**Background**

A field communications company supplies temporary mobile coverage to rescue services and network operators, and builds its own equipment. It needs a tethered hexacopter drone that holds a base station radio in the air. The winch and ground supply exist already.

**Goals**

- Hover at 100 m for 24 hours with a 20 kg payload, radio and antennas included.
- Peak thrust of at least 1.6 times the weight, with full payload and tether.
- At least 4 minutes of flight to land if ground power fails.
- Two rod antennas, 38 mm across and 510 mm long, hang upright in the hover. They stay 300 mm off the ground at take-off and landing.
- Stores standing within 800 x 800 mm of floor and 2.1 m of height, propellers on, on slopes up to 10 degrees.
- Two people make it ready in 10 minutes without tools.
- At most 60 kg with the radio and without the tether, so that three people can carry it.

**Constraints**

- The tether is 6 mm thick, weighs 4.5 kg per 100 m and brings 750 V DC, an earth and two fibres. A snag pulls 300 N.
- The drone's own supply is rated at 11 kW.
- The radio modules shed 370 W and may run 30 K above the air.
- A hard landing puts twice the weight on one side's landing gear.
- Outdoor use in rain and dust, up to 40 °C. Metal near the high voltage must be earthed.
- 60 a year, at a cost of no more than 30,000 euros each without radio modules and antennas.
- The maker is a light-metal workshop with two fitters. It has no extraction for carbon-fibre dust, and can spend 4,000 euros on tooling for any one piece.

# The design

**What six rotors must hold up**

I start with mass, because thrust, power and battery time all follow from it. My allowance for the aircraft is 42 kg, and that figure stands in the specification. Adding up pieces, screws and leads, with 16 kg of radio and antennas, gives about 49 kg. Both are estimates until one is weighed, so I size on the heavier. With the payload filled to 20 kg and 4.5 kg of tether, the rotors hold 57.7 kg: 57.7 x 9.81 / 6 = 94 N each.

Propeller size decides the power. An 864 mm propeller sweeps 0.586 m². At an assumed figure of merit of 0.655, 94 N takes 94^1.5 / √(2 x 1.225 x 0.586) / 0.655, or about 1,165 W at the shaft. With 85 % for motor and controller, six rotors draw 8.2 kW, and radio and avionics add 0.5 kW. Propellers of 711 mm would allow shorter arms, but power rises as diameter falls: about 10.5 kW of the 11. I take 864 mm. The rotors sit 942 mm from the centre, and so 942 mm from each other, with 78 mm between discs.

At 2,450 rpm the hover torque is 1,165 / 257 = 4.5 N m. The bought motor core is rated at 5.0 N m, and at 8.3 N m peak. At 172 N a rotor, peak thrust is 6 x 172 / 566 = 1.82 times the weight.

The motors are direct drive. I buy stator and magnet ring, and turn the base and bell around them. Two sealed 6002 bearings sit at the ends of a 50 mm span. Lift pulls the shaft upward, so a retainer screwed under the lower bearing carries it, and a wave spring preloads both. There is no gearbox to wear through a 24-hour flight.

**Folding the arms upward**

Spread, the drone is 2,748 mm across its tips. Removable arms would mean six power connectors to handle on every job, so the arms fold with their leads in place.

Folding down looks natural but fails. The arm's axis is 718 mm above the ground, and the arm reaches 725 + 61 = 786 mm beyond the fold pin. I put the pin 24 mm above the tube's axis and fold upward, around the radio. With the propellers turned along the arms, the height is 742 + 725 + 432 = 1,899 mm. The footprint is about 690 x 680 mm, including the coil of spare fibre.

In flight, lift tries to fold the arm: 172 N x 0.725 m = 125 N m. A sprung 8 mm plunger enters the sleeve from below and holds it. Its grip is centred about 42 mm under the pin, so it carries 2.9 kN: roughly 60 MPa in shear, and 260 MPa in bending over 4.5 mm. That needs a hardened pin, and I buy the plunger complete. Root block and sleeve are milled 7075, which leaves a wide reserve: the sleeve's hole sees about 60 MPa of bearing pressure, against a yield of about 500.

The fold pin is hardened 420 stainless. Its nut presses the sleeve between fibre washers for 10 N m of friction, which holds a folded arm to roughly 30 degrees of tilt. Below that it sinks if released, so it is lowered by hand. Lifting a level arm against that friction takes about 40 N at the motor, so its weight puts 40 x 0.725 - 10 = 19 N m on the fold, and the friction must rise to 25 N m to hold it anywhere. The fold misses that need. At 25 N m the pin carries about 7.5 kN instead of 3, so pin, nut and washers have to be worked out for it, and the friction tried in the wet. Lifting then takes about 61 N.

The arm is a 35 x 32 mm carbon tube. At the sleeve's mouth, 657 mm from the rotor, 172 N gives 113 N m over 1,268 mm³, or 89 MPa. The tubes come cut and drilled, which keeps carbon dust out of the shop. Slit clamps grip them, and dowels set their angle.

The leads run down the tube in four open turns of 10 mm radius and 120 mm pitch. Each turn stores about 15 mm, so 60 mm in all. Folding takes 24 x π / 2 = 38 mm.

**A hub that is also the earth**

Two 3 mm plates, 50 mm apart, clamp the six root blocks. Carbon plates would save about 0.6 kg of 1.4. They would need cutting outside, and they would not bond the high-voltage pieces to earth as simply. The cost aim and the dust limit settle it: laser-cut 6061. Dowels between block and plate take the arm's moment, about 1.2 kN each at peak thrust.

The tether screws onto a socket in a turned post under the centre, so a straight pull doesn't tip the drone. A 300 N snag is 75 N on each of its four M4 screws. The 750 V leads pass from the post into a sealed milled box with the fuse and filter, and on to two isolated converters of 50 V and 110 A. Full output draws 11,000 / 0.97 / 750 = 15 A through a 20 A tether connector. The hover uses 175 A of the 220 A.

Two 444 Wh batteries float on the 50 V bus in boxes at the sides. At 80 % use they give 888 x 0.8 / 8,750 W = 4.9 minutes. Their boxes and doors are bent 5052 sheet, as is the cover round the converters.

The flight controller stands on soft dampers above the power board. Its tray is G10 laminate, since it can sway toward bare battery terminals.

**Radio on top, antennas below**

The radio's case is 416 x 250 mm and deep. At 60 a year a die-casting tool breaks the tooling limit, and milling its lower half from solid turns most of a 33 kg block into chips. Sand-cast A356 suits the number, with rims, seats and threads machined. A fan-blown cooler under the floor sheds about 10 W/K and the case about 5, so 370 W should warm the case by 25 K.

The antennas hang from brackets 377 mm out on two opposite arms. Hanging, their tips are 718 - 75 - 88 - 510 = 45 mm above the ground. Longer legs would add height and mass, so a servo swings each rod up under its arm. Held level, a rod needs 0.45 x 9.81 x 0.343 = 1.5 N m, about 1.7 with its jaws. The servo is limited to 4.5 N m, and its self-locking worm holds the rod without power.

**Landing on one side**

Without the hanging tether, twice the weight on one skid is 1,044 N, or 522 N a leg. The legs splay 12 degrees, so each bends by 70 N m at its socket: 114 MPa in a 25 x 22 mm carbon tube. An aluminium insert backs the thin wall there and under the cross bolt. The drone stands on rubber balls at the skids' ends. The skids bend about 5 mm before the tees touch the ground.

**Assembly and service**

Root blocks and landing gear go on the lower plate first. Then the 750 V side is wired from below, in the open, and covered. The battery boxes follow, and slit grommets close the hub's floor round the leads. Then come the power board, walls and upper plate. Complete arms are pinned on and plugged in through the hatch. Radio, antennas, tether and propellers come last. Batteries come out through their doors. To reach the hatch, the radio comes off by four screws and its plugs.

**Check against the brief**

The model that follows doesn't yet have two changes I ask for: the stiffer fold, and a surer way for the radio's heat to its cooler. Both hold up the release, and the fold guards people. The two loose bars for the skids aren't in the model either, and must be made with each drone.

- 100 m, 24 hours, 20 kg: torque and supply have reserve on paper. For torque it is only a tenth, on an assumed figure of merit, so torque must be measured on a thrust stand; motor temperature is to be tested.
- Peak thrust: 1.82 against 1.6 by calculation; to be tested.
- Landing on batteries: 4.9 minutes against 4 by calculation; to be tested with aged cells.
- Antennas: met. They hang upright in the hover, and clear the ground by 615 mm when stowed. If a servo fails, 45 mm remains instead of the 300 asked, and a safe way to land like that has still to be worked out.
- Storage size: met, about 690 x 680 x 1,899 mm, and 780 x 680 mm of floor with the bars across the skids.
- Slope of 10 degrees: to be tested. I estimate the folded centre of mass at 0.95 m over a half-track of 230 mm, which tips at 13.6 degrees. Folding upward costs this stability. Two aluminium bars from the drone's kit therefore widen the stance to 780 mm whenever an arm is up, and come off before take-off. They measure 780 x 40 x 8 mm, fit the 9 mm under the skids, and are strapped up to both, just inside the balls. With the whole weight on one side's ends, each bends by 240 N x 0.16 m = 38 N m, or 90 MPa, and the drone leans about 4 degrees. Sideways it then tips at atan(390 / 950) - 4, or 18 degrees. The skids' length of 600 mm sets the limit: atan(300 / 950) is 17.5 degrees.
- Ready in 10 minutes: to be tested. Folding takes no tools, nor do the straps of the bars under the skids, and lifting an arm takes about 61 N at the motor with the stiffer fold.
- Mass: about 49 kg against 60, to be weighed. It exceeds my own 42 kg allowance, so that figure in the specification must be raised to the weighed mass. The two bars add 1.3 kg when it is carried folded.
- Supply of 11 kW from the tether: met by the ratings of converters and connector. At full output the converters shed 340 W under their cover, so their temperature in air of 40 °C is to be tested.
- Earthed metal: to be tested. Anchor, inlet box, converters and their cover are bonded to the plate, but the inlet box's bare lid makes contact only through its screws and the metal rings under it. That is enough for a lid with nothing live mounted on it, but its resistance to the earth stud must be measured.
- Snag of 300 N: the anchor's screws are lightly loaded, even if it pulls sideways at the plug's end, 165 mm down: 300 x 165 / (2 x 37) is about 0.7 kN on each of two. The whole path is to be tested.
- Radio at 30 K: to be tested, and at risk. With the case at 25 K, only 5 K is left for the pad under the modules. On a floor left as cast, the pad would be 3.5 mm thick when squeezed. That would ask for 370 x 0.0035 / (0.045 x 5), or about 6 W/m K, which is a lot for a soft pad. So the case's floor has a land, milled flat for a 1 mm pad, which at 3 W/m K takes 370 x 0.001 / (0.045 x 3) = 2.7 K. Sun on the case and the heat's way to the cooler, along a floor 6.8 mm thick under the pad and 4 mm beside it, must fit into the 2.3 K left, and that is still to be measured. It won't fit if the heat enters evenly along the pad: past each end of the cooler that is 370 x 94 / 300 = 116 W, of which the case sheds about 62 W. The other 54 W then takes 54 x 0.047 / (150 x 0.0014) = 12 K along the floor. So the modules' own bodies must bring their heat to the middle, or the cooler must reach under the whole pad.
- Hard landing: to be tested. The legs have no dampers.
- Rain, dust and heat: to be tested. Inlet box and radio are sealed. In flight the hub is sealed at its top and sides. Grommets cut to their leads close the slots in its floor, which plain bushes would leave open. The hole in its middle leads into the anchor, whose windows are packed with silicone. The battery boxes aren't sealed, so the batteries and their plugs are bought sealed to IP67.
- Cost: not costed. Cut aluminium plates, sand casting, bought motor cores and six alike arms serve it.
- Tooling: not costed. The castings need patterns, but no dies.
- Carbon dust: met, since all carbon arrives cut and drilled.

design.py (build123d, millimetres) builds the pieces and their assembly, and ends with product, the parts list, where each made piece names the folder of its shop programs. Its other words: bodies: what moves as one, the first standing still; joins: how the copies of a body hold; joints: a tree, each at 0 in the pose drawn; stops: copies that meet at the end of a range; cables: drawn only; order: each copy with the way it comes from, and how far; show: about six seconds of the product at work; yearly: how many are made in a year; spec: the ratings, loads, sizes and flows of such a product; drives: what moves each axis; tools: tool points with their payload; balances: it walks, flies, swims or balances. Part 1 of 4:

FILE: design.py
"""Tethered hexacopter that carries a mobile-network base station."""
import math

from build123d import *


def sin(degrees):
    return math.sin(math.radians(degrees))


def cos(degrees):
    return math.cos(math.radians(degrees))


def turned(x, y, degrees):
    return x * cos(degrees) - y * sin(degrees), x * sin(degrees) + y * cos(degrees)


def ring(diameter, count, start=0):
    return [turned(diameter / 2, 0, start + 360 * k / count) for k in range(count)]


def corners(x, y):
    return [(x, y), (-x, y), (-x, -y), (x, -y)]


# ---------------------------------------------------------------- sizes
PITCH = {3: 0.5, 4: 0.7, 5: 0.8, 6: 1, 8: 1.25}
CLEAR = {3: 3.4, 4: 4.5, 5: 5.5, 6: 6.6}
CLINCH_SEAT = {3: 4.2, 4: 5.4, 5: 6.4}
LEAD_IN, EDGE_BREAK, M8_RELIEF, M4_HEAD_SEAT, BUSH_WALL = 0.5, 0.4, (6.2, 2.5), 8, 1.5

# Landing gear
LEG_D, LEG_BORE, LEG_LENGTH, LEG_SPLAY = 25, 22, 670, 12
LEG_X, LEG_Y = 87, 158
SKID_D, SKID_BORE, SKID_LENGTH, BALL_D = 16, 13, 600, 34
SOCKET_D, SOCKET_HEIGHT, SOCKET_FLANGE, SOCKET_SEAT, SOCKET_LEAN = 32, 48, 8, 5, 9
SOCKET_FLOOR, SOCKET_BOLT, SOCKET_MOUTH = 5, 24, 43  # along the leg
TEE_D, TEE_TOP, TEE_BOTTOM, TEE_SOLE, TEE_FLOOR, TEE_PIN = 30, 50, 10, 18, 13, 32
TUBE_PLAY, LEG_BOLT_HOLE, TEE_PIN_D = 0.1, 4.1, 3
INSERT_D, INSERT_BORE, INSERT_LENGTH = LEG_BORE - TUBE_PLAY, 16, 80  # backs the leg's wall in its socket
LEG_RUN = SOCKET_FLOOR + LEG_LENGTH + TEE_FLOOR
SKID_X = LEG_X + LEG_RUN * sin(LEG_SPLAY)

# Hub
PLATE, HUB_GAP, HUB_APOTHEM, TAB_REACH, TAB_WIDTH = 3, 50, 163, 202.5, 58
HUB_BOTTOM = BALL_D / 2 + LEG_RUN * cos(LEG_SPLAY)
HUB_FLOOR = HUB_BOTTOM + PLATE
ARM_Z = HUB_FLOOR + HUB_GAP / 2
HUB_TOP = HUB_FLOOR + HUB_GAP + PLATE
ARM_ANGLES = [60 * k for k in range(6)]
WALL_ANGLES = [30 + 60 * k for k in range(6)]
WALL, WALL_APOTHEM, WALL_LENGTH, WALL_TAB, WALL_TAB_AT, WALL_PLAY = 2, 157, 117, 16, 46, 0.4
STANDOFF_D, STANDOFF_OUT, STANDOFF_SIDE, STANDOFF_THREAD = 10, 138, 32, 12
STANDOFFS = [turned(STANDOFF_OUT, s * STANDOFF_SIDE, a) for a in WALL_ANGLES for s in (1, -1)]
OPENING_APOTHEM, OPENING_R, HATCH_APOTHEM, HATCH_R, HATCH_SCREWS = 92, 20, 106, 12, ring(198, 6, 30)  # board and plugs come out through it
LAMP_AT, LAMP_D, WHIP_AT, WHIP_THREAD = (-17, 0), 10, (17, -8), 6.35
WHIP_LENGTH, WHIP_LEAN, WHIP_STANDS, WHIP_NUT = 180, 38, 14.5, 1.5
SEAL_GAP, SEAL_T, SEAL_STOP = 1, 1.5, (6, 3)  # the foam as squeezed and free; the rings that the screws clamp through
PANEL_PLAY, STOP_D, STOP_AT, SATELLITE_PORT_AT, RECEIVER_AT = 0.2, 16, (-12, 0), (15, 0), (-42, 0)

# Arm and its fold; x runs outward from the butting faces, z from the tube's axis
ROTOR_R, BUTT_R = 942, 209
ARM_D, ARM_BORE = 35, 32
BLOCK_LENGTH, BLOCK_WIDTH, BLOCK_LIP, BLOCK_TOP, BLOCK_BOTTOM = 59, 54, 6, 34, 35
BLOCK_POCKET, BLOCK_POCKET_AT, BLOCK_POCKET_R = (42, 32), -31, 6
BLOCK_BAY, BLOCK_BAYS = (48, 12), (-42, -22)  # lighten the walls between screws and dowels
BLOCK_SCREWS, BLOCK_THREAD = [(x, y) for x in (-52, -13) for y in (22, -22)], 10
BLOCK_DOWELS, DOWEL, DOWEL_HOLE, DOWEL_SEAT = [(-32, 21.5), (-32, -21.5)], (5, 10), 5.1, 8  # take the lift's shear off the screws
FORK_LENGTH, FORK_WIDTH, FORK_FLOOR, FORK_R = 28, 42.2, 23, 4.5
BRIDGE = BLOCK_BOTTOM - FORK_FLOOR
FORK_UNDERCUT, FORK_BEVEL = 8, 6
HEEL_RELIEF, HEEL_RELIEF_Z = 0.3, (-16, 31)  # in the fork's back, between its two stops: the sleeve's heel turns clear
WIRE_BORE, FOLD_BUSH_SEAT, FOLD_BUSH_PROUD, FOLD_BUSH_LENGTH = 24, (29, 2), 0.3, 10  # passes the XT90 plug before the split bush goes in
PIN_D, PIN_X, PIN_Z, PIN_PLAY, PIN_HEAD_D = 6, 8, 24, 0.04, 12  # above the tube: the arm folds upward
PIN_FLANGE, PIN_FLOAT, PIN_KEY, PIN_KEY_AT, PIN_KEY_SEAT = (24, 2), 0.4, (3, 8), 9, 5  # a dowel keeps the pin from turning
PIN_THREAD, PIN_RELIEF, PIN_NECK, PIN_END = 5, (3.8, 2), -26, -36
FRICTION_WASHER, FRICTION_PLAY, FRICTION_SEATS = (14, 6.2, 1), 0.2, {1: 1.2, -1: 0.9}  # sunk under the pin's head, proud at the far cheek
SPRING_WASHER = (11, 5.3, 1.2, 1.4)  # outside, bore, thickness, height as fitted; DIN 6796
LOCK_X, LOCK_THREAD, LOCK_PIN_D, LOCK_HOLE, LOCK_STROKE = 10, (12, 1.5), 8, 8.1, 8  # index plunger, M12 x 1.5; it bears the lift
LOCK_HEX, LOCK_NECK, LOCK_KNOB = (14, 4), (13, 15), (21, 14)
ROOT_LENGTH, ROOT_WIDTH, ROOT_BOTTOM, ROOT_R = 30, 42, 22, 5
SLEEVE_D, SLEEVE_END, SLEEVE_FLOOR, SLEEVE_SCREWS = 41, 76, 16, (55, 69)
LUG_WIDTH, LUG_DEPTH, LUG_BLEND, LUG_SCREW_Z, LUG_SEAT = 17, 30, 8.5, -25, 8
SLIT, SAW_D, SAW_Z = 1.5, 50, -40
CLOCK_PIN, CLOCK_HOLE, CLOCK_IN, CLOCK_TIP = (4, 8), 4.05, 30, 15.5  # dowels clock the clamps: from the tube's end, and from its axis
ROOT_SCREWS = [turned(BUTT_R + x, y, a) for a in ARM_ANGLES for x, y in BLOCK_SCREWS]
ROOT_DOWELS = [turned(BUTT_R + x, y, a) for a in ARM_ANGLES for x, y in BLOCK_DOWELS]
LAY_START, LAY_PITCH, LAY_TURNS, LAY_R = 280, 120, 4, 10  # the leads' twist in the tube

# Tip mount; x runs outward from the rotor's axis
MOUNT_IN, MOUNT_OUT, MOUNT_WIDTH, MOUNT_TOP, MOUNT_BOTTOM, MOUNT_R = -49, 61, 64, 27, -3, 3
MOUNT_WALL, MOUNT_ROOF, MOUNT_FLANGE, MOUNT_FLANGE_DROP, MOUNT_POCKET_R = 3, 4, 8, -12, 4.25
TIP_END, TIP_FLOOR, TIP_SCREWS, TIP_EAR, TIP_KEEL, TIP_SAW_X = -122, -52, (-107, -84), 11, -21.5, -76
TIP_WIRE_SLOT, TIP_WIRE_Z = (26, 18), 6  # passes the XT90 plug before the split bush goes in
COVER_SIZE, COVER_AT, COVER_T, COVER_SCREWS, COVER_BOSS = (100, 60), 10, 3, corners(45, 25.5), 9.5
COVER_FIN, COVER_FINS, COVER_THREAD = (2, 4), (-20, -13, -6, 6, 13, 20), 7
ESC_SIZE, ESC_AT, ESC_SCREWS = (76, 42, 15), 8, [(-28, 0), (28, 0)]
ARM_LENGTH = ROTOR_R + TIP_FLOOR - BUTT_R - SLEEVE_FLOOR

# Motor
MOTOR_D, MOTOR_PILOT, MOTOR_PILOT_HEIGHT, MOTOR_FOOT, MOTOR_SCREWS = 88, 36, 2, 7, ring(52, 4, 45)
PHASE_AT, PHASE_SEAT, PHASE_PLUG, PHASE_FLAT, PHASE_HOLE, PHASE_SOCKET = 32, 14, (17, 13.5), 7, 17.5, (21, 9)
FOOT_VENTS, FOOT_VENT_D = [turned(38, 0, a) for a in (75, 105, 255, 285)], 7
BEARING_BORE, BEARING_D, BEARING_WIDTH, BEARING_SHOULDER, BEARING_SPAN = 15, 32, 9, 28.5, 50  # 6002
POST_RELIEF_D, POST_LAND = 36, 3  # lightens the post between the bearings' shoulders
BEARING_SEAT, JOURNAL_D = BEARING_D + 0.02, BEARING_BORE - 0.01  # the outer rings are bonded; the inner ones slide
WAVE_SPRING = (20, 15.3, 1.5)  # as fitted
STATOR_D, STATOR_ROOT_D, STATOR_BORE, STATOR_SEAT_D, STATOR_Z, STATOR_STACK, STATOR_TEETH, END_TURN = 74, 50, 45, 47, 12, 38, 24, 3
MAGNETS, MAGNET_BORE, YOKE_BORE, YOKE_D, YOKE_OVER = 28, 75, 81, 85, 1
BELL_SKIRT, BELL_SHOULDER, BELL_TOP, BELL_HUB_D, BELL_CEILING, BELL_UNDER_HUB = 8, 59, 69, 44, 55, 60
BELL_STEP_D, BELL_VENTS, BELL_VENT_D, GLUE_GAP = 82, ring(64, 6, 30), 10, 0.06
COLLAR_D, SHAFT_SEAT_D, SHAFT_PRESS, SHAFT_PILOT_TOP, SHAFT_TOP, SHAFT_THREAD = 20, 14, 0.04, 88, 101, 12
RETAINER_T, SHAFT_PILOT, PILOT_PLAY, COLLAR_Z = 3, 9.95, 0.06, BEARING_SPAN + WAVE_SPRING[2]
BELL_LEDGE = STATOR_Z + STATOR_STACK + YOKE_OVER
PROP_D, PROP_PITCH, PROP_HUB, PROP_PILOT, PROP_SCREWS = 864, 292, 18, 10, ring(28, 4, 45)
PROP_PLATE_D, PROP_PLATE_T = 42, 4
BLADE = [(12, 34, 15, 0), (40, 38, 14, 9), (80, 54, 10, 21), (135, 70, 8, None), (200, 69, 6, None),
         (280, 58, 5, None), (350, 46, 4, None), (405, 32, 3, None), (PROP_D / 2, 12, 1.5, None)]  # radius, chord, thickness, angle
AIRFOIL = [(0.03, 0.5, 0.1), (0.13, 0.85, 0.45), (0.32, 1, 0.9), (0.56, 0.8, 0.95), (0.8, 0.48, 0.6), (1, 0.15, 0)]  # along the chord, thickness, camber
PROP_ANGLES = (150, 2, 126, 67, 164, 161)

# Antenna and its bracket; z runs from the arm's axis
ANTENNA_R, PIVOT_Z, ANTENNA_SWINGS = 377, -75, (0, 2)
ANTENNA_D, ANTENNA_LENGTH, ANTENNA_CAP, FERRULE_D, FERRULE_LENGTH = 38, 510, (41, 32), 32, 30
SADDLE_LENGTH, SADDLE_WIDTH, SADDLE_EAR, CHEEK_WIDTH, CHEEK_END, CLAMP_GAP = 46, 58, 14, 44, -68, 1
STRAP_WIDTH, STRAP_FOOT, STRAP_X, STRAP_SCREW_Y, STRAP_THREAD = 8, 12, 18, 24, 9
SERVO_SIZE, SERVO_TOP, SERVO_SCREWS = (34, 42, 58), -30, (-40, -60)
HORN_D, HORN_SPAN, HORN_SCREWS = 26, 50, ring(19, 4, 45)
JAW_DEPTH, JAW_TOP, JAW_BOTTOM, JAW_GAP, JAW_CHAMBER = 24, -26, -88, 0.5, 24
JAW_SCREW_Y, JAW_SCREWS, JAW_THREAD, YOKE_THREAD = 20.5, (-32, -81), 14, 9
YOKE_T, YOKE_HUB, YOKE_WIDTH, YOKE_END, YOKE_SCREW_X, COAX_Z, COAX_HOLE, COAX_SLOT = 3, 30, 46, -56, 16, -44, 12, 6

# Boxes under the hub
SHEET, BEND_R, CORNER_GAP, SHEET_BREAK = 1.5, 1.5, 0.3, 0.3
HOUSING_WIDTH, HOUSING_FRONT, HOUSING_REAR, HOUSING_HEIGHT, HOUSING_FLANGE = 162, -125, 45, 68, (88, 23)
HOUSING_SCREWS = [(s * x, y) for x, y in ((STANDOFF_SIDE, -STANDOFF_OUT), (15, 58)) for s in (1, -1)]
CONVERTER_SIZE, CONVERTER_AT, CONVERTER_SCREWS, CONVERTER_THREAD, FAN = (50, 164, 65), (53, -40), corners(18, 44), 9, (50, 20)
AIR_WAY, AIR_WAYS, AIR_PITCH, AIR_MOUTH = (25, 128, 3.6), 12, 5, 34  # between a converter's fins; the length of its outlet
FAN_PLAY, FAN_NOTCH_R, GUARD_BAR, GUARD_BARS, GUARD_PITCH = 1, 2, 1.5, 5, 8  # the fans stand out through the housing's rear wall
OUTLETS, OUTLET_SLOT = [(s * CONVERTER_AT[0], y) for s in (1, -1) for y in (-113, -102, -91)], (24, 9)
ANCHOR_D, ANCHOR_LENGTH, ANCHOR_FLANGE, ANCHOR_SCREWS = 28, 97, (48, 6), ring(38, 4, 45)
ANCHOR_THREAD, ANCHOR_THREAD_LENGTH, ANCHOR_WINDOW, ANCHOR_WINDOW_Z = 20, 16, 12, -50
PLUG_D, PLUG_LENGTH, BOOT_LENGTH, TETHER_D = 20, 65, 44, 6
BOX_IN, BOX_WIDTH, BOX_LENGTH, BOX_HEIGHT, BOX_DROP = 84, 82, 270, 108, 10
DOOR_FLANGE, DOOR_LIP, DOOR_PLAY = 18, 26, 0.4  # the longer, lower flange leads the door in
DOOR_GRIP, DOOR_GRIP_AT, DOOR_NOTCH = (26, 12), 13, (34, 20)  # a finger reaches the slot in that flange through the box's floor
BOX_SCREWS = [(98, 72), (98, -72), (138, 24), (138, -24)]
BOX_TOP, DOOR_SCREW_X, DOOR_SCREW_Y = HUB_BOTTOM - BOX_DROP, 73, 118
BATTERY_SIZE, BATTERY_DROP, BATTERY_CAP, BATTERY_MOUTH = (68, 228, 68), 12.5, (40, 38, 25), -30
CRADLE_T, CRADLE_Y, BATTERY_PAD = 15, 95, (50, 50, 20)
BATTERY_LEAD_AT, SUPPLY_LEAD_AT, LEAD_SLOT = (120, 26), (45, -109), (32, 15)  # the leads' ring terminals pass
EARTH_AT, EARTH_LUG, EARTH_WASHER = (-2.5, 38), (10, 9), 0.5  # the stud; reach and height of the lug's barrel; the serrated washers
FIBRE_BOX, FIBRE_BOX_AT, FIBRE_EARS = (58, 56, 78), (-16, 102), [(-36, 0), (36, 0)]

# Sealed box for the 750 V, between the converters
INLET_BOX, INLET_AT, INLET_ROOM, INLET_ROOM_R, INLET_BACK, INLET_R = (52, 105, 50), -69.5, (46, 89), 10, 3, 3
INLET_BOX_SCREWS, INLET_THREAD, INLET_SIDE_Y, INLET_LEAD_Z = corners(20.5, 48.5), 9, -8, -ANCHOR_WINDOW_Z - BOX_DROP
INLET_BOARD, INLET_BOARD_R, INLET_SCREWS, INLET_POST = (42, 86, 1.6), 8.5, [(-6, 39), (-6, -39)], 10
LIVE_AT, FUSED_AT, RETURN_AT, INLET_PITCH, INLET_TERMINAL = (10.5, 29), (10.5, -21), (-10.5, 18), 7.5, 14.4  # first pole of each terminal block; their height
GROMMET_SEAT, GROMMET_SQUEEZE, GROMMET_FLANGE, CORE_D, CORE_PITCH = 12, 1, 2.3, 3, 5

# Avionics
BOARD_SIZE, BOARD_R, BOARD_POST, BOARD_HOLE = (150, 130, 2), 4, 12, 3.2
BOARD_Z = HUB_BOTTOM + BOARD_POST
BOARD_SCREWS, DAMPERS, DAMPER_HEIGHT = corners(70.5, 45.5) + [(0, 60), (0, -60)], corners(32, 25), 15
TRAY_SIZE, CONTROLLER_SIZE, MODEM_SIZE, MODEM_X = (112, 64, 2), (46, 60, 18), (24, 36, 14), 42
# Sockets on the board's edges: the middle of the mouth, and the way it faces
ESC_SOCKETS = [(87, 0, 0), (61, 77, 90), (-61, 77, 90), (-87, 0, 180), (-61, -77, 270), (61, -77, 270)]
RADIO_SOCKET = (75, -24, 0)
XT60, XT60_PINS = (16, 15.5, 8.5, 7.2), (15.4, 2.7)  # length, width, height, pitch; how far the pins lie behind the mouth, and their holes
XT90, XT90_PINS = (27, 20.8, 10, 10.9), (24.6, 3.8)
PACK_PLUG = (24, 24, 12, 12)
TERMINAL, TERMINAL_THREAD, TERMINAL_PITCH, TERMINAL_ROWS, TERMINAL_HOLE, LUG_PALM = 13, 12, 2.54, 5, 1.5, 2
SUPPLY_LEAD = BATTERY_LEAD = (8.7, 26)  # 25 mm2: diameter, and reach of the ring terminal
# Plus, then minus: the terminal on the board, and where its lead goes down through the lower plate
SUPPLY_TERMINALS = [[((s * 20, -56), (s * 39, SUPPLY_LEAD_AT[1])), ((s * 37, -56), (s * 50, SUPPLY_LEAD_AT[1]))] for s in (1, -1)]
BATTERY_TERMINALS = [[((s * 66, s * y), (s * BATTERY_LEAD_AT[0], s * drop)) for y, drop in ((17.5, 23), (34.5, 34))] for s in (1, -1)]
TERMINALS = [point for pair in SUPPLY_TERMINALS + BATTERY_TERMINALS for point, _ in pair]
# The leads through the slots of the lower plate: place from the slot's middle, along and across it, and diameter
SUPPLY_WAYS = [(-12.5, 0, 3), (-6, 0, SUPPLY_LEAD[0]), (5, 0, SUPPLY_LEAD[0])]
BATTERY_WAYS = [(-3, 0, BATTERY_LEAD[0]), (8, 0, BATTERY_LEAD[0]), (2.5, -4.2, 3)]
FIBRE_WAYS, GROMMET_WEB = [(-7, 0, 3), (0, 0, 2), (7, 0, 4)], 2
HEADER_PITCH, HEADER_Y = 7.5, 38  # one row; the place of the first pins
HEADERS = {name: HEADER_PITCH * k for k, name in enumerate(("left servo", "fibre box", "controller", "left battery", "left converter", "button", "controller spare",
                                                            "receiver", "right converter", "right battery", "right servo"), -5)}

# Radio; z runs from the rim of its tub
RAIL_T, RAIL_R, RAIL_SHOULDER, RAIL_HEIGHT, RAIL_WEB, RAIL_FOOT, RAIL_TOP = 3, 4, 9, 46, 125, (92, 25), (140, 29)
CASE_LENGTH, CASE_WIDTH, CASE_R, CASE_WALL, CASE_DRAFT, ROOT_BLEND = 416, 250, 18, 4, 1.5, 2.5
TUB_DEPTH, TUB_EDGE, FOOT_D, FOOT_HEIGHT, RADIO_FEET = 97, 6, 18, 3, corners(50, 104)
RADIO_Z = HUB_TOP + RAIL_HEIGHT + FOOT_HEIGHT + TUB_DEPTH
FIN_SIZE, FIN_X, GATE_D = (6, 170, 22), [s * x for s in (1, -1) for x in (112, 140, 168)], 20
COOLER, COOLER_FAN, COOLER_PAD = (112, 160, 40), 28, (112, 148)  # between the rails
COOLER_SCREWS, COOLER_BOSS, COOLER_EAR, COOLER_THREAD = corners(24, 88), (12, 12), 3, 9
LID_HEIGHT, LID_DRAFT, LID_EDGE, GASKET_T, GASKET_GAP, LID_SEAT = 34, 3, 10, 1.5, 1.2, 26
LID_SEAT_SINK = 2  # so deep, the countersink breaks a seat's mouth on the lid's rounded edge too
LID_PANEL, LID_PANEL_R, LID_PANEL_DEPTH, LID_PANEL_X = (74, 206), 11, 1.5, (-135, -41, 41, 135)  # lighten the ceiling between ribs
LID_SCREWS, COLUMN_D, COLUMN_R, COLUMN_BLEND = corners(195, 112) + [(0, 115), (0, -115)], 14, 5, 7.5
MODULE_SCREWS, MODULE_BOSS_D, MODULE_BOSS_Z, THERMAL_PAD = corners(120, 92), 14, -78, (300, 150, 1)
PAD_LAND = (304, 154, 2.8)  # on the tub's floor, milled flat for the thin pad
PAD_Z = CASE_WALL - TUB_DEPTH + PAD_LAND[2]
TRANSCEIVER, FILTER, RADIO_SUPPLY = (340, 164, 34), (236, 164, 46), (84, 150, 38)
FILTER_X, RADIO_SUPPLY_X, FILTER_SCREWS, RADIO_SUPPLY_SCREWS = -48, 124, corners(108, 72), [(0, 66), (0, -66)]
LID_THREAD, FOOT_THREAD, MODULE_THREAD, DOME_THREAD = 12, 12, 10, 8  # depths
PORT_THREAD, VENT_THREAD, COAX_THREAD = (12, 1), (8, 1), (12.7, 0.907)  # M12 x 1, M8 x 1, and 1/2-28 of a TNC bulkhead
GASKET_STOP = (10, 5, GASKET_GAP)  # the lid's screws clamp through these rings
# Ports: the way the wall faces, the place along it, the height
ANTENNA_PORTS, DATA_PORT, POWER_PORT, FIBRE_PORT = [(0, -92, -35), (90, 165, -35)], (0, -92, -12), (0, -40, -45), (90, 80, -66)
SERVICE_PORT, TUB_VENT, LID_VENT = (0, -92, 14), (270, -17, -61), (270, -17, 22)
FAN_PORT = (90, -140, -35)
DOME_SIZE, DOME_WALL, DOME_R, DOME_SCREWS, DOME_LEAD = (200, 150, 53), 2, 6, corners(88, 63), 8
GNSS_D, GNSS_HEIGHT, GNSS_X = 70, 22, 48

BELOW = (Align.CENTER, Align.CENTER, Align.MAX)
ABOVE = (Align.CENTER, Align.CENTER, Align.MIN)
UP, DOWN = (0, 0, 1), (0, 0, -1)


# ---------------------------------------------------------------- features
def facing(point, way):
    """A place whose z points out of the face."""
    return Plane(origin=point, z_dir=way).location


def on(points, z, way=UP):
    return [facing((x, y, z), way) for x, y in points]


def within(frame, places):
    return [frame * place for place in places]


def bore(places, diameter, depth, lead_in=0):
    with Locations(*places):
        Cylinder(diameter / 2, depth, align=BELOW, mode=Mode.SUBTRACT)
        if lead_in:
            Cone(diameter / 2, diameter / 2 + lead_in, lead_in, align=BELOW, mode=Mode.SUBTRACT)


def stud(places, diameter, height):
    with Locations(*places):
        Cylinder(diameter / 2, height, align=ABOVE)


def tap(places, size, depth):
    """A blind thread, drilled two pitches deeper."""
    bore(places, size - PITCH[size], depth + 2 * PITCH[size])
    bore(places, size, depth)


def slab(x, y, z, mode=Mode.ADD):
    """A block between the given limits."""
    with Locations((sum(x) / 2, sum(y) / 2, sum(z) / 2)):
        Box(abs(x[1] - x[0]), abs(y[1] - y[0]), abs(z[1] - z[0]), mode=mode)


def about(size, middle=0):
    return middle - size / 2, middle + size / 2


def half_section(points):
    """The section of a turned piece, as (diameter, z)."""
    with BuildSketch(Plane.XZ) as section:
        with BuildLine():
            Polyline([(d / 2, z) for d, z in points], close=True)
        make_face()
    return section.sketch


def tube(diameter, inside, length):
    with BuildPart() as part:
        Cylinder(diameter / 2, length, align=ABOVE)
        Cylinder(inside / 2, length, align=ABOVE, mode=Mode.SUBTRACT)
    return part.part


def bent(plane, middle_line, thickness, radius):
    """The section of a bent strip."""
    with BuildSketch(plane) as section:
        with BuildLine():
            FilletPolyline(middle_line, radius=radius + thickness / 2)
            offset(amount=thickness / 2, side=Side.BOTH, kind=Kind.INTERSECTION)
        make_face()
        for end, before in ((middle_line[0], middle_line[1]), (middle_line[-1], middle_line[-2])):
            way = (Vector(end) - Vector(before)).normalized()
            with Locations(Vector(end) + way * thickness / 2):
                Rectangle(thickness, thickness, mode=Mode.SUBTRACT)
    return section.sketch


# ---------------------------------------------------------------- hub
def plate_outline():
    with BuildSketch() as outline:
        RegularPolygon(HUB_APOTHEM, 6, major_radius=False)
        with PolarLocations(TAB_REACH / 2, 6):
            Rectangle(TAB_REACH, TAB_WIDTH)
        fillet(outline.vertices(), 3)
        for angle in WALL_ANGLES:
            with Locations(*[Rot(0, 0, angle) * Pos(WALL_APOTHEM, s * WALL_TAB_AT) for s in (1, -1)]):
                Rectangle(WALL + WALL_PLAY, WALL_TAB + WALL_PLAY, mode=Mode.SUBTRACT)
        with Locations(*ROOT_SCREWS):
            Circle(CLEAR[4] / 2, mode=Mode.SUBTRACT)
        with Locations(*ROOT_DOWELS):
            Circle(DOWEL_HOLE / 2, mode=Mode.SUBTRACT)
        with Locations(*STANDOFFS):
            Circle(CLEAR[5] / 2, mode=Mode.SUBTRACT)
    return outline.sketch


FIBRE_SCREWS = [(FIBRE_BOX_AT[0] + x, FIBRE_BOX_AT[1] + y) for x, y in FIBRE_EARS]
PLATE_CLINCH = {3: BOARD_SCREWS + DAMPERS, 4: FIBRE_SCREWS, 5: HOUSING_SCREWS[2:]}
INLET_HANGERS = [(x, INLET_AT + y) for x, y in INLET_BOX_SCREWS]
CONVERTER_HANGERS = [(s * CONVERTER_AT[0] + x, CONVERTER_AT[1] + y) for s in (1, -1) for x, y in CONVERTER_SCREWS]


def break_plate(part, outside, way):
    """A hub plate's outline, slots and opening on both faces, and the dowels' holes on its outer face."""
    wires = [wire for face in part.faces().filter_by(Plane.XY) for wire in face.wires() if len(wire.edges()) > 1]
    chamfer([edge for wire in wires for edge in wire.edges()], EDGE_BREAK)
    bore(on(ROOT_DOWELS, outside, way), DOWEL_HOLE, PLATE, EDGE_BREAK)


def make_lower_plate():
    with BuildPart() as part:
        with BuildSketch():
            add(plate_outline())
            with Locations(*ANCHOR_SCREWS, *INLET_HANGERS, *CONVERTER_HANGERS, *[(s * x, s * y) for x, y in BOX_SCREWS for s in (1, -1)]):
                Circle(CLEAR[4] / 2, mode=Mode.SUBTRACT)
            with Locations(*[(s * BATTERY_LEAD_AT[0], s * BATTERY_LEAD_AT[1]) for s in (1, -1)]):
                SlotOverall(*LEAD_SLOT, rotation=90, mode=Mode.SUBTRACT)
            with Locations(*[(s * SUPPLY_LEAD_AT[0], SUPPLY_LEAD_AT[1]) for s in (1, -1)], FIBRE_BOX_AT):
                SlotOverall(*LEAD_SLOT, mode=Mode.SUBTRACT)
            Circle(COAX_HOLE / 2, mode=Mode.SUBTRACT)  # the tether's fibres come up here
        extrude(amount=PLATE)
        break_plate(part, 0, DOWN)
        bore(on([EARTH_AT], PLATE), 4, PLATE)
        for size, points in PLATE_CLINCH.items():
            bore(on(points, PLATE), CLINCH_SEAT[size], PLATE)
    return part.part


def hexagon(apothem, radius):
    with BuildSketch() as outline:
        RegularPolygon(apothem, 6, major_radius=False)
        fillet(outline.vertices(), radius)
    return outline.sketch


def make_upper_plate():
    with BuildPart() as part:
        with BuildSketch():
            add(plate_outline())
            add(hexagon(OPENING_APOTHEM, OPENING_R), mode=Mode.SUBTRACT)
        extrude(amount=PLATE)
        break_plate(part, PLATE, UP)
        bore(on(HATCH_SCREWS, PLATE), 3, PLATE)
    return part.part


def make_hatch():
    with BuildPart() as part:
        extrude(hexagon(HATCH_APOTHEM, HATCH_R), amount=WALL)
        bore(on(HATCH_SCREWS, WALL), CLEAR[3], WALL)
    return part.part


def make_hatch_gasket():
    with BuildPart() as part:
        with BuildSketch():
            add(hexagon(HATCH_APOTHEM, HATCH_R))
            add(hexagon(OPENING_APOTHEM, OPENING_R), mode=Mode.SUBTRACT)
        extrude(amount=SEAL_T)
        bore(on(HATCH_SCREWS, SEAL_T), SEAL_STOP[0], SEAL_T)
    return part.part


def hub_wall(holes):
    """Lies flat; its tabs stand in the slots of both plates."""
    with BuildPart() as part:
        with BuildSketch():
            Rectangle(WALL_LENGTH, HUB_GAP - WALL_PLAY)
            with Locations((WALL_TAB_AT, 0), (-WALL_TAB_AT, 0)):
                Rectangle(WALL_TAB, HUB_GAP + 2 * PLATE - 1)
            for point, diameter in holes:
                with Locations(point):
                    Circle(diameter / 2, mode=Mode.SUBTRACT)
        extrude(amount=WALL)
    return part.part


def make_front_wall():
    return hub_wall([(LAMP_AT, LAMP_D + PANEL_PLAY), (WHIP_AT, 6.5)])


def make_rear_wall():
    return hub_wall([(STOP_AT, STOP_D + PANEL_PLAY)] + [(point, PORT_THREAD[0] + PANEL_PLAY) for point in (SATELLITE_PORT_AT, RECEIVER_AT)])


def make_lead_wall():
    return hub_wall([((0, 0), PORT_THREAD[0] + PANEL_PLAY)])


def make_plain_wall():
    return hub_wall([])


def make_standoff():
    with BuildPart() as part:
        Cylinder(STANDOFF_D / 2, HUB_GAP, align=ABOVE)
        chamfer(part.edges().filter_by(GeomType.CIRCLE), LEAD_IN)
        tap([facing((0, 0, HUB_GAP), UP), facing((0, 0, 0), DOWN)], 5, STANDOFF_THREAD)
    return part.part


# ---------------------------------------------------------------- arm
def block_pocket():
    with BuildSketch() as pocket:
        with Locations((BLOCK_POCKET_AT, 0)):
            RectangleRounded(*BLOCK_POCKET, BLOCK_POCKET_R)
        with Locations(*[(x, 0) for x in BLOCK_BAYS]):
            SlotOverall(*BLOCK_BAY, rotation=90)
    return pocket.sketch


def heel_relief():
    low, high = HEEL_RELIEF_Z
    with BuildSketch(Plane.YZ) as relief:
        with Locations((0, low)):
            RectangleRounded(FORK_WIDTH, high - low, FORK_R, align=(Align.CENTER, Align.MIN))
    return relief.sketch


def make_root_block():
    with BuildPart() as part:
        slab((-BLOCK_LENGTH, -BLOCK_LIP), about(BLOCK_WIDTH), about(HUB_GAP))
        with BuildSketch(Plane.XZ):
            Polygon((-BLOCK_LIP, -BLOCK_BOTTOM), (FORK_LENGTH - FORK_UNDERCUT, -BLOCK_BOTTOM), (FORK_LENGTH, FORK_UNDERCUT - BLOCK_BOTTOM),
                    (FORK_LENGTH, BLOCK_TOP - FORK_BEVEL), (FORK_LENGTH - FORK_BEVEL, BLOCK_TOP), (-BLOCK_LIP, BLOCK_TOP), align=None)
        extrude(amount=BLOCK_WIDTH / 2, both=True)
        with BuildSketch(Plane.YZ):  # the fork; its back stops the spread arm, its lip the folded one
            with Locations((0, -FORK_FLOOR)):
                RectangleRounded(FORK_WIDTH, 2 * BLOCK_LENGTH, FORK_R, align=(Align.CENTER, Align.MIN))
        extrude(amount=FORK_LENGTH, mode=Mode.SUBTRACT)
        extrude(heel_relief(), amount=-HEEL_RELIEF, mode=Mode.SUBTRACT)
        extrude(block_pocket(), amount=HUB_GAP / 2, both=True, mode=Mode.SUBTRACT)
        bore([facing((0, 0, 0), (1, 0, 0))], WIRE_BORE, BLOCK_LENGTH)
        bore([facing((0, 0, 0), (1, 0, 0))], *FOLD_BUSH_SEAT)
        bore([facing((PIN_X, BLOCK_WIDTH / 2, PIN_Z), (0, 1, 0))], PIN_HEAD_D, BLOCK_WIDTH / 2, LEAD_IN)
        bore([facing((PIN_X, 0, PIN_Z), (0, 1, 0))], PIN_D, BLOCK_WIDTH / 2)
        bore([facing((PIN_X, BLOCK_WIDTH / 2, PIN_Z - PIN_KEY_AT), (0, 1, 0))], PIN_KEY[0], BLOCK_WIDTH / 2)
        bore(on([(LOCK_X, 0)], -BLOCK_BOTTOM, DOWN), LOCK_THREAD[0], BRIDGE)
        tap(on(BLOCK_SCREWS, HUB_GAP / 2) + on(BLOCK_SCREWS, -HUB_GAP / 2, DOWN), 4, BLOCK_THREAD)
        bore(on(BLOCK_DOWELS, HUB_GAP / 2) + on(BLOCK_DOWELS, -HUB_GAP / 2, DOWN), DOWEL[0], DOWEL_SEAT, LEAD_IN)
    return part.part


def clamp_section(x):
    """The round of a tube clamp, with its lug."""
    with BuildSketch(Plane.YZ.offset(x)) as section:
        Circle(SLEEVE_D / 2)
        Rectangle(LUG_WIDTH, LUG_DEPTH, align=(Align.CENTER, Align.MAX))
        fillet([v for v in section.vertices() if -SLEEVE_D / 2 < v.Y < -SLEEVE_D / 4], LUG_BLEND)
        fillet(section.vertices().group_by(Axis.Y)[0], 2)
    return section.sketch


def saw_cut(start, end):
    with BuildSketch(Plane.XZ) as cut:
        with Locations(((start + end) / 2, SAW_Z)):
            SlotCenterToCenter(abs(end - start), SAW_D)
    return cut.sketch


def clamp_holes(along):
    """Seat and clearance in one half of the lug, thread in the other."""
    bore([facing((x, LUG_WIDTH, LUG_SCREW_Z), (0, 1, 0)) for x in along], M4_HEAD_SEAT, LUG_WIDTH - LUG_SEAT)
    bore([facing((x, LUG_SEAT, LUG_SCREW_Z), (0, 1, 0)) for x in along], CLEAR[4], LUG_SEAT)
    bore([facing((x, 0, LUG_SCREW_Z), (0, 1, 0)) for x in along], 4, LUG_WIDTH)


def make_root_sleeve():
    with BuildPart() as part:
        slab((0, ROOT_LENGTH), about(ROOT_WIDTH), (-ROOT_BOTTOM, PIN_Z + PIN_X))
        fillet(part.edges().filter_by(Axis.X).group_by(Axis.Z)[0], ROOT_R)
        fillet(part.edges().filter_by(Axis.Y).group_by(Axis.Z)[-1].sort_by(Axis.X)[0], PIN_X)
        extrude(clamp_section(ROOT_LENGTH), amount=SLEEVE_END - ROOT_LENGTH)
        mouth = [facing((SLEEVE_END, 0, 0), (1, 0, 0))]
        bore(mouth, ARM_D + TUBE_PLAY, SLEEVE_END - SLEEVE_FLOOR, LEAD_IN)
        bore(mouth, WIRE_BORE, SLEEVE_END)
        bore([facing((0, 0, 0), (-1, 0, 0))], *FOLD_BUSH_SEAT)
        for side, depth in FRICTION_SEATS.items():
            bore([facing((PIN_X, side * ROOT_WIDTH / 2, PIN_Z), (0, side, 0))], FRICTION_WASHER[0] + FRICTION_PLAY, depth)
        bore([facing((PIN_X, ROOT_WIDTH / 2 - FRICTION_SEATS[1], PIN_Z), (0, 1, 0))], PIN_D, ROOT_WIDTH, LEAD_IN)
        bore(on([(LOCK_X, 0)], -ROOT_BOTTOM, DOWN), LOCK_HOLE, LOCK_STROKE, LEAD_IN)
        bore(on([(SLEEVE_FLOOR + CLOCK_IN, 0)], SLEEVE_D / 2), CLOCK_PIN[0], SLEEVE_D / 2)
        clamp_holes(SLEEVE_SCREWS)
        extrude(saw_cut(SLEEVE_SCREWS[0], SLEEVE_END), amount=SLIT / 2, both=True, mode=Mode.SUBTRACT)
    return part.part


PIN_HEAD, PIN_BRIM = ROOT_WIDTH / 2 - FRICTION_SEATS[1] + FRICTION_WASHER[2], BLOCK_WIDTH / 2 + PIN_FLOAT


def make_fold_pin():
    """Its head slides in one cheek and presses the sleeve against the other. The nut is set for 10 N m of friction, about 3 kN:
    it keeps the folded arm upright, and brakes it as it is lowered."""
    c, d, head, (flange, thick), (root, wide) = LEAD_IN, PIN_D - PIN_PLAY, PIN_HEAD_D - PIN_PLAY, PIN_FLANGE, PIN_RELIEF
    with BuildPart() as part:
        revolve(half_section([
            (0, PIN_END), (PIN_THREAD - 2 * c, PIN_END), (PIN_THREAD, PIN_END + c), (PIN_THREAD, PIN_NECK - wide), (root, PIN_NECK - wide), (root, PIN_NECK),
            (d - 2 * c, PIN_NECK), (d, PIN_NECK + c), (d, PIN_HEAD), (head, PIN_HEAD), (head, PIN_BRIM), (flange, PIN_BRIM), (flange, PIN_BRIM + thick - c),
            (flange - 2 * c, PIN_BRIM + thick), (0, PIN_BRIM + thick)]), Axis.Z)
        bore(on([(PIN_KEY_AT, 0)], PIN_BRIM + thick), PIN_KEY[0] + 0.1, thick)
    return part.part


def make_spring_washer():
    outside, inside, thick, high = SPRING_WASHER
    return lathed([(outside, 0), (outside, thick), (inside, high), (inside, high - thick)])


def make_fold_bush():
    """Its round lip guides the leads; in flight the two flanges of a fold press together and seal the hub."""
    (flange, seat), way = FOLD_BUSH_SEAT, WIRE_BORE - 2 * BUSH_WALL
    with BuildPart() as part:
        revolve(half_section([(way, -FOLD_BUSH_LENGTH), (WIRE_BORE + 0.2, -FOLD_BUSH_LENGTH), (WIRE_BORE + 0.2, -seat), (flange, -seat),
                              (flange, FOLD_BUSH_PROUD), (way, FOLD_BUSH_PROUD)]), Axis.Z)
        fillet(part.edges().group_by(Axis.Z)[-1].sort_by(SortBy.RADIUS)[0], seat)
    return part.part


def make_lock_body():
    (flats, high), (neck, top) = LOCK_HEX, LOCK_NECK
    with BuildPart() as part:
        with BuildSketch():
            RegularPolygon(flats / 2, 6, major_radius=False)
        extrude(amount=high)
        stud(on([(0, 0)], 0), neck, top)
        stud(on([(0, 0)], 0, DOWN), LOCK_THREAD[0], BRIDGE)
        bore(on([(0, 0)], top), LOCK_PIN_D, top + BRIDGE)
    return part.part


def make_lock_plunger():
    """Its spring shoots it into the sleeve only when the arm is home; until then the knob stands out."""
    (knob, high), (neck, top), pin = LOCK_KNOB, LOCK_NECK, LOCK_PIN_D - PIN_PLAY
    skirt, tip = LOCK_HEX[1] + 1, -BRIDGE - LOCK_STROKE
    return lathed([(0, tip), (pin - 1, tip), (pin, tip + 0.5), (pin, top), (neck + 0.2, top), (neck + 0.2, skirt), (knob, skirt), (knob, skirt + high - 1),
                   (knob - 2, skirt + high), (0, skirt + high)])


ARM_CLOCKS = [(CLOCK_IN, 1), (ARM_LENGTH - CLOCK_IN, 1), (ANTENNA_R - BUTT_R - SLEEVE_FLOOR, -1)]


def make_arm_tube():
    """Drilled in one jig: two holes on top for sleeve and mount, and one below for an antenna's saddle, or as a drain."""
    with BuildPart() as part:
        add(tube(ARM_D, ARM_BORE, ARM_LENGTH))
        bore([facing((side * ARM_D / 2, 0, z), (side, 0, 0)) for z, side in ARM_CLOCKS], CLOCK_HOLE, ARM_D / 2)
    return part.part


def tip_wire_slot():
    with BuildSketch(Plane.YZ.offset(TIP_FLOOR)) as slot:
        with Locations((0, TIP_WIRE_Z)):
            SlotOverall(*TIP_WIRE_SLOT)
    return slot.sketch


def make_tip_mount():
    inside, roof = MOUNT_IN + MOUNT_FLANGE, MOUNT_TOP - MOUNT_ROOF
    cover_screws = [(COVER_AT + x, y) for x, y in COVER_SCREWS]
    with BuildPart() as part:
        slab((MOUNT_IN, MOUNT_OUT), about(MOUNT_WIDTH), (MOUNT_BOTTOM, MOUNT_TOP))
        fillet(part.edges().filter_by(Axis.Z).group_by(Axis.X)[-1], MOUNT_R)
        slab((MOUNT_IN, inside), about(MOUNT_WIDTH), (MOUNT_FLANGE_DROP, MOUNT_BOTTOM))
        extrude(clamp_section(TIP_END), amount=MOUNT_IN - TIP_END)
        edges = [TIP_END, *(x + s * TIP_EAR / 2 for x in TIP_SCREWS for s in (-1, 1)), MOUNT_IN]
        for gap in zip(edges[::2], edges[1::2]):  # leaves two ears of the lug
            slab(gap, about(MOUNT_WIDTH), (-LUG_DEPTH, TIP_KEEL), Mode.SUBTRACT)
        with BuildSketch(Plane.XY.offset(roof)) as room:  # for the speed controller
            with Locations(((inside + MOUNT_OUT - MOUNT_WALL) / 2, 0)):
                Rectangle(MOUNT_OUT - MOUNT_WALL - inside, MOUNT_WIDTH - 2 * MOUNT_WALL)
            for x, y in cover_screws:
                with Locations((x + math.copysign(COVER_BOSS / 2, x), y + math.copysign(COVER_BOSS / 2, y))):
                    Rectangle(2 * COVER_BOSS, 2 * COVER_BOSS, mode=Mode.SUBTRACT)
            boss = [v for v in room.vertices() if abs(v.Y) < MOUNT_WIDTH / 2 - MOUNT_WALL - 1 and inside + 1 < v.X < MOUNT_OUT - MOUNT_WALL - 1]
            fillet([v for v in room.vertices() if v not in boss], MOUNT_POCKET_R)
            fillet([v for v in room.vertices() if any(v.distance_to(b) < 0.01 for b in boss)], 3)
        extrude(amount=MOUNT_BOTTOM - roof, mode=Mode.SUBTRACT)
        bore([facing((TIP_END, 0, 0), (-1, 0, 0))], ARM_D + TUBE_PLAY, TIP_FLOOR - TIP_END, LEAD_IN)
        extrude(tip_wire_slot(), amount=inside - TIP_FLOOR, mode=Mode.SUBTRACT)
        bore(on([(0, 0)], MOUNT_TOP), MOTOR_PILOT, MOUNT_ROOF, LEAD_IN)
        bore(on([(PHASE_AT, 0)], MOUNT_TOP), PHASE_HOLE, MOUNT_ROOF)
        bore(on(MOTOR_SCREWS, MOUNT_TOP), CLEAR[4], MOUNT_ROOF)
        tap(on(cover_screws, MOUNT_BOTTOM, DOWN), 3, COVER_THREAD)
        bore(on([(TIP_FLOOR - CLOCK_IN, 0)], SLEEVE_D / 2), CLOCK_PIN[0], SLEEVE_D / 2)
        clamp_holes(TIP_SCREWS)
        extrude(saw_cut(TIP_END, TIP_SAW_X), amount=SLIT / 2, both=True, mode=Mode.SUBTRACT)
    return part.part


def make_tip_cover():
    """The speed controller's heat sink."""
    with BuildPart() as part:
        with BuildSketch():
            RectangleRounded(*COVER_SIZE, MOUNT_R)
        extrude(amount=-COVER_T)
        for y in COVER_FINS:
            slab(about(COVER_SIZE[0]), about(COVER_FIN[0], y), (-COVER_T - COVER_FIN[1], -COVER_T))
        bore(on(COVER_SCREWS + [(ESC_AT - COVER_AT + x, y) for x, y in ESC_SCREWS], 0), CLEAR[3], COVER_T)
    return part.part

# ---------------------------------------------------------------- motor
def make_motor_base():
    c, low, top = LEAD_IN, -MOTOR_PILOT_HEIGHT, BEARING_SPAN
    pilot, post, land = MOTOR_PILOT - PILOT_PLAY, STATOR_BORE - GLUE_GAP, BEARING_WIDTH + POST_LAND
    with BuildPart() as part:
        revolve(half_section([
            (BEARING_SEAT + 2 * c, low), (pilot - 2 * c, low), (pilot, low + c), (pilot, 0), (MOTOR_D - 2 * c, 0), (MOTOR_D, c), (MOTOR_D, MOTOR_FOOT - c),
            (MOTOR_D - 2 * c, MOTOR_FOOT), (STATOR_SEAT_D, MOTOR_FOOT), (STATOR_SEAT_D, STATOR_Z), (post, STATOR_Z), (post, top - c), (post - 2 * c, top),
            (BEARING_SEAT + 2 * c, top), (BEARING_SEAT, top - c), (BEARING_SEAT, top - BEARING_WIDTH), (BEARING_SHOULDER, top - BEARING_WIDTH),
            (BEARING_SHOULDER, BEARING_WIDTH), (BEARING_SEAT, BEARING_WIDTH), (BEARING_SEAT, low + c)]), Axis.Z)
        bore(on([(0, 0)], top - land), POST_RELIEF_D, top - 2 * land)
        bore(on(MOTOR_SCREWS, MOTOR_FOOT), 4, MOTOR_FOOT)
        bore(on([(PHASE_AT, 0)], MOTOR_FOOT), PHASE_SEAT, MOTOR_FOOT)
        bore(on(FOOT_VENTS, MOTOR_FOOT), FOOT_VENT_D, MOTOR_FOOT)
    return part.part


def make_motor_bell():
    c, seat, ledge = LEAD_IN, YOKE_D + GLUE_GAP, BELL_LEDGE
    with BuildPart() as part:
        revolve(half_section([
            (seat + 2 * c, BELL_SKIRT), (MOTOR_D - 2 * EDGE_BREAK, BELL_SKIRT), (MOTOR_D, BELL_SKIRT + EDGE_BREAK),
            (MOTOR_D, BELL_SHOULDER - 2), (MOTOR_D - 4, BELL_SHOULDER), (BELL_HUB_D, BELL_TOP),
            (SHAFT_SEAT_D, BELL_TOP), (SHAFT_SEAT_D, BELL_UNDER_HUB + c), (SHAFT_SEAT_D + 2 * c, BELL_UNDER_HUB), (BELL_HUB_D, BELL_UNDER_HUB),
            (BELL_STEP_D, BELL_CEILING), (BELL_STEP_D, ledge), (seat, ledge), (seat, BELL_SKIRT + c)]), Axis.Z)
        bore(on(PROP_SCREWS, BELL_TOP), 4, BELL_TOP - BELL_UNDER_HUB)
        bore(on(BELL_VENTS, BELL_TOP), BELL_VENT_D, BELL_TOP - BELL_CEILING)
    return part.part


def make_motor_shaft():
    c, seat, pilot, (root, wide) = LEAD_IN, SHAFT_SEAT_D + SHAFT_PRESS, SHAFT_PILOT, M8_RELIEF
    with BuildPart() as part:
        revolve(half_section([
            (0, 0), (JOURNAL_D - 2 * c, 0), (JOURNAL_D, c), (JOURNAL_D, COLLAR_Z), (COLLAR_D, COLLAR_Z), (COLLAR_D, BELL_UNDER_HUB),
            (seat, BELL_UNDER_HUB), (seat, BELL_TOP - 2 * c), (seat - 2 * c, BELL_TOP - c), (pilot, BELL_TOP - c), (pilot, SHAFT_PILOT_TOP - c),
            (pilot - 2 * c, SHAFT_PILOT_TOP), (root, SHAFT_PILOT_TOP), (root, SHAFT_PILOT_TOP + wide), (8, SHAFT_PILOT_TOP + wide), (8, SHAFT_TOP - 1),
            (6, SHAFT_TOP), (0, SHAFT_TOP)]), Axis.Z)
        tap([facing((0, 0, 0), DOWN)], 5, SHAFT_THREAD)
    return part.part


def make_retainer():
    return tube(COLLAR_D, CLEAR[5], RETAINER_T)


def make_propeller_plate():
    with BuildPart() as part:
        Cylinder(PROP_PLATE_D / 2, PROP_PLATE_T, align=ABOVE)
        chamfer(part.edges().sort_by(Axis.Z)[-1], 1)
        bore(on([(0, 0)], PROP_PLATE_T), PROP_PILOT, PROP_PLATE_T)
        bore(on(PROP_SCREWS, PROP_PLATE_T), CLEAR[4], PROP_PLATE_T)
    return part.part


def make_stator():
    with BuildPart() as part:
        with BuildSketch():
            Circle(STATOR_ROOT_D / 2)
            with PolarLocations(STATOR_D / 2 - 7.5, STATOR_TEETH):
                Rectangle(11, 3)
            with PolarLocations(STATOR_D / 2 - 1.2, STATOR_TEETH):
                Rectangle(2, 7.5)
            Circle(STATOR_BORE / 2, mode=Mode.SUBTRACT)
        extrude(amount=STATOR_STACK)
        with Locations((0, 0, STATOR_STACK / 2)):  # the coils
            with PolarLocations(STATOR_D / 2 - 6.8, STATOR_TEETH):
                Box(8.4, 6.2, STATOR_STACK + 2 * END_TURN)
    return part.part


def make_magnet_ring():
    with BuildPart() as part:
        with BuildSketch():
            Circle(YOKE_D / 2)
            Circle(YOKE_BORE / 2, mode=Mode.SUBTRACT)
            with PolarLocations(MAGNET_BORE / 2, MAGNETS):
                Rectangle(3.5, 7, align=(Align.MIN, Align.CENTER))
        extrude(amount=STATOR_STACK + 2 * YOKE_OVER)
    return part.part


def bearing_ring(inside, outside):
    with BuildPart() as part:
        add(tube(outside, inside, BEARING_WIDTH))
        chamfer(part.edges().filter_by(GeomType.CIRCLE), 0.3)
    return part.part


def make_bearing_inner():
    return bearing_ring(BEARING_BORE, 20.4)


def make_bearing_outer():
    return bearing_ring(20.5, BEARING_D)


def propeller(hand):
    """hand 1 turns counter-clockwise, seen from above."""
    with BuildPart() as blade:
        for radius, chord, thick, angle in BLADE:
            angle = math.degrees(math.atan(PROP_PITCH / (2 * math.pi * radius))) if angle is None else angle
            camber = 0.03 * chord * (radius > BELL_HUB_D)
            back, face = ([(0.45 - u, s * thick / 2 * t + camber * c) for u, t, c in AIRFOIL] for s in (1, -1))
            points = [turned(hand * chord * u, v, hand * angle) for u, v in (*back[::-1], (0.45, 0), *face)]
            with BuildSketch(Plane.YZ.offset(radius)):
                with BuildLine():
                    add(Edge.make_spline([Vector(p) for p in points], parameters=list(range(len(points)))))
                    Line(points[-1], points[0])
                make_face()
        loft()
    with BuildPart() as part:
        Cylinder(BELL_HUB_D / 2, PROP_HUB, align=ABOVE)
        with Locations(Pos(0, 0, PROP_HUB / 2), Pos(0, 0, PROP_HUB / 2) * Rot(0, 0, 180)):
            add(blade.part)
        bore(on([(0, 0)], PROP_HUB), PROP_PILOT, PROP_HUB)
        bore(on(PROP_SCREWS, PROP_HUB), 4.2, PROP_HUB)
    return part.part


def phase_nose(play=0):
    """A flat keys the motor's plug."""
    with BuildSketch() as nose:
        Circle(PHASE_PLUG[0] / 2 + play)
        with Locations((PHASE_FLAT + play, 0)):
            Rectangle(PHASE_HOLE, PHASE_HOLE, align=(Align.MIN, Align.CENTER), mode=Mode.SUBTRACT)
    return nose.sketch


def make_phase_plug():
    with BuildPart() as part:
        extrude(phase_nose(), amount=-PHASE_PLUG[1])
        chamfer(part.edges().group_by(Axis.Z)[0], 1)
        stud(on([(0, 0)], 0), PHASE_SEAT - GLUE_GAP, MOTOR_FOOT)
    return part.part


def make_speed_controller():
    """Its socket floats a little, and meets the motor's plug as the cover is closed."""
    x = PHASE_AT - ESC_AT
    with BuildPart() as part:
        add(cased(ESC_SIZE))
        stud(on([(x, 0)], ESC_SIZE[2]), *PHASE_SOCKET)
        extrude(Pos(x, 0, MOUNT_TOP - PHASE_PLUG[1] - MOUNT_BOTTOM) * phase_nose(0.1), amount=PHASE_PLUG[1], mode=Mode.SUBTRACT)
        bore(on(ESC_SCREWS, 0, DOWN), 3, 7)
    return part.part


# ---------------------------------------------------------------- landing gear
def socket_screws(hand):
    return [(x - LEG_X, hand * (y - LEG_Y)) for x, y in (turned(BUTT_R + u, v, 60) for u, v in BLOCK_SCREWS)]


def leg_socket(hand):
    """Hangs from the screws of the root block above it; the leg leans toward +x."""
    x, y = turned((BUTT_R - BLOCK_LENGTH + TAB_REACH) / 2, 0, 60)
    with BuildPart() as part:
        with BuildSketch():
            with Locations((x - LEG_X, hand * (y - LEG_Y))):
                RectangleRounded(TAB_REACH - BUTT_R + BLOCK_LENGTH - 0.5, BLOCK_WIDTH + 2, 5, rotation=hand * 60)
        extrude(amount=-SOCKET_FLANGE)
        with BuildSketch():
            with Locations((SOCKET_LEAN / 2, 0)):
                SlotCenterToCenter(SOCKET_LEAN, SOCKET_D)
        extrude(amount=-SOCKET_HEIGHT)
        way = Vector(sin(LEG_SPLAY), 0, -cos(LEG_SPLAY))
        split(bisect_by=Plane(way * SOCKET_MOUTH, z_dir=-way))
        bore([facing(way * SOCKET_MOUTH, way)], LEG_D + TUBE_PLAY, SOCKET_MOUTH - SOCKET_FLOOR, 2 * LEAD_IN)
        bore([facing(way * SOCKET_BOLT + Vector(0, SOCKET_D / 2, 0), (0, 1, 0))], LEG_BOLT_HOLE, SOCKET_D)
        bore(on(socket_screws(hand), -SOCKET_FLANGE, DOWN), M4_HEAD_SEAT, SOCKET_FLANGE - SOCKET_SEAT)
        bore(on(socket_screws(hand), 0), CLEAR[4], SOCKET_FLANGE)
    return part.part


def make_right_leg_socket():
    return leg_socket(1)


def make_left_leg_socket():
    return leg_socket(-1)


def make_skid_tee():
    with BuildPart() as part:
        revolve(half_section([(0, -TEE_BOTTOM), (TEE_SOLE, -TEE_BOTTOM), (TEE_D, (TEE_D - TEE_SOLE) / 2 - TEE_BOTTOM), (TEE_D, TEE_TOP - 4), (TEE_D - 2, TEE_TOP), (0, TEE_TOP)]), Axis.Z)
        bore(on([(0, 0)], TEE_TOP), LEG_D + TUBE_PLAY, TEE_TOP - TEE_FLOOR, LEAD_IN)
        bore([facing((0, TEE_D / 2, 0), (0, 1, 0))], SKID_D + TUBE_PLAY, TEE_D)
        bore([facing((TEE_D / 2, 0, z), (1, 0, 0)) for z in (0, TEE_PIN)], TEE_PIN_D, TEE_D)
    return part.part


def make_leg_tube():
    with BuildPart() as part:
        add(tube(LEG_D, LEG_BORE, LEG_LENGTH))
        bore([facing((LEG_D / 2, 0, TEE_PIN - TEE_FLOOR), (1, 0, 0))], TEE_PIN_D, LEG_D)
        bore([facing((0, LEG_D / 2, LEG_LENGTH + SOCKET_FLOOR - SOCKET_BOLT), (0, 1, 0))], LEG_BOLT_HOLE, LEG_D)
    return part.part


def make_leg_insert():
    """z runs down from the top of the leg."""
    with BuildPart() as part:
        Cylinder(INSERT_D / 2, INSERT_LENGTH, align=ABOVE)
        chamfer(part.edges().filter_by(GeomType.CIRCLE), LEAD_IN)
        bore(on([(0, 0)], INSERT_LENGTH), INSERT_BORE, INSERT_LENGTH)
        bore([facing((0, INSERT_D / 2, SOCKET_BOLT - SOCKET_FLOOR), (0, 1, 0))], LEG_BOLT_HOLE, INSERT_D)
    return part.part


def make_skid_tube():
    with BuildPart() as part:
        add(tube(SKID_D, SKID_BORE, SKID_LENGTH))
        bore([facing((SKID_D / 2, 0, SKID_LENGTH / 2 + s * LEG_Y), (1, 0, 0)) for s in (1, -1)], TEE_PIN_D, SKID_D)
    return part.part


def make_skid_ball():
    with BuildPart() as part:
        Sphere(BALL_D / 2)
        bore([facing((0, 0, -BALL_D / 2), DOWN)], SKID_D - 0.4, BALL_D / 2)
    return part.part


# ---------------------------------------------------------------- antenna
def make_antenna_saddle():
    with BuildPart() as part:
        with BuildSketch(Plane.YZ) as section:
            with Locations((0, -CLAMP_GAP)):
                Rectangle(SADDLE_WIDTH, SADDLE_EAR, align=(Align.CENTER, Align.MAX))
                Rectangle(CHEEK_WIDTH, -CHEEK_END - CLAMP_GAP, align=(Align.CENTER, Align.MAX))
            fillet([v for v in section.vertices() if abs(v.X) < SADDLE_WIDTH / 2 - 1 and v.Y < -SADDLE_EAR], 5.5)
            Circle(ARM_D / 2, mode=Mode.SUBTRACT)
        extrude(amount=SADDLE_LENGTH / 2, both=True)
        slab(about(SERVO_SIZE[0]), about(SADDLE_WIDTH), (CHEEK_END, SERVO_TOP), Mode.SUBTRACT)
        tap(on(corners(STRAP_X, STRAP_SCREW_Y), -CLAMP_GAP), 4, STRAP_THREAD)
        bore(on([(0, 0)], -CLOCK_TIP), *CLOCK_PIN)
        bore([facing((SADDLE_LENGTH / 2, 0, z), (1, 0, 0)) for z in SERVO_SCREWS], CLEAR[3], SADDLE_LENGTH)
    return part.part
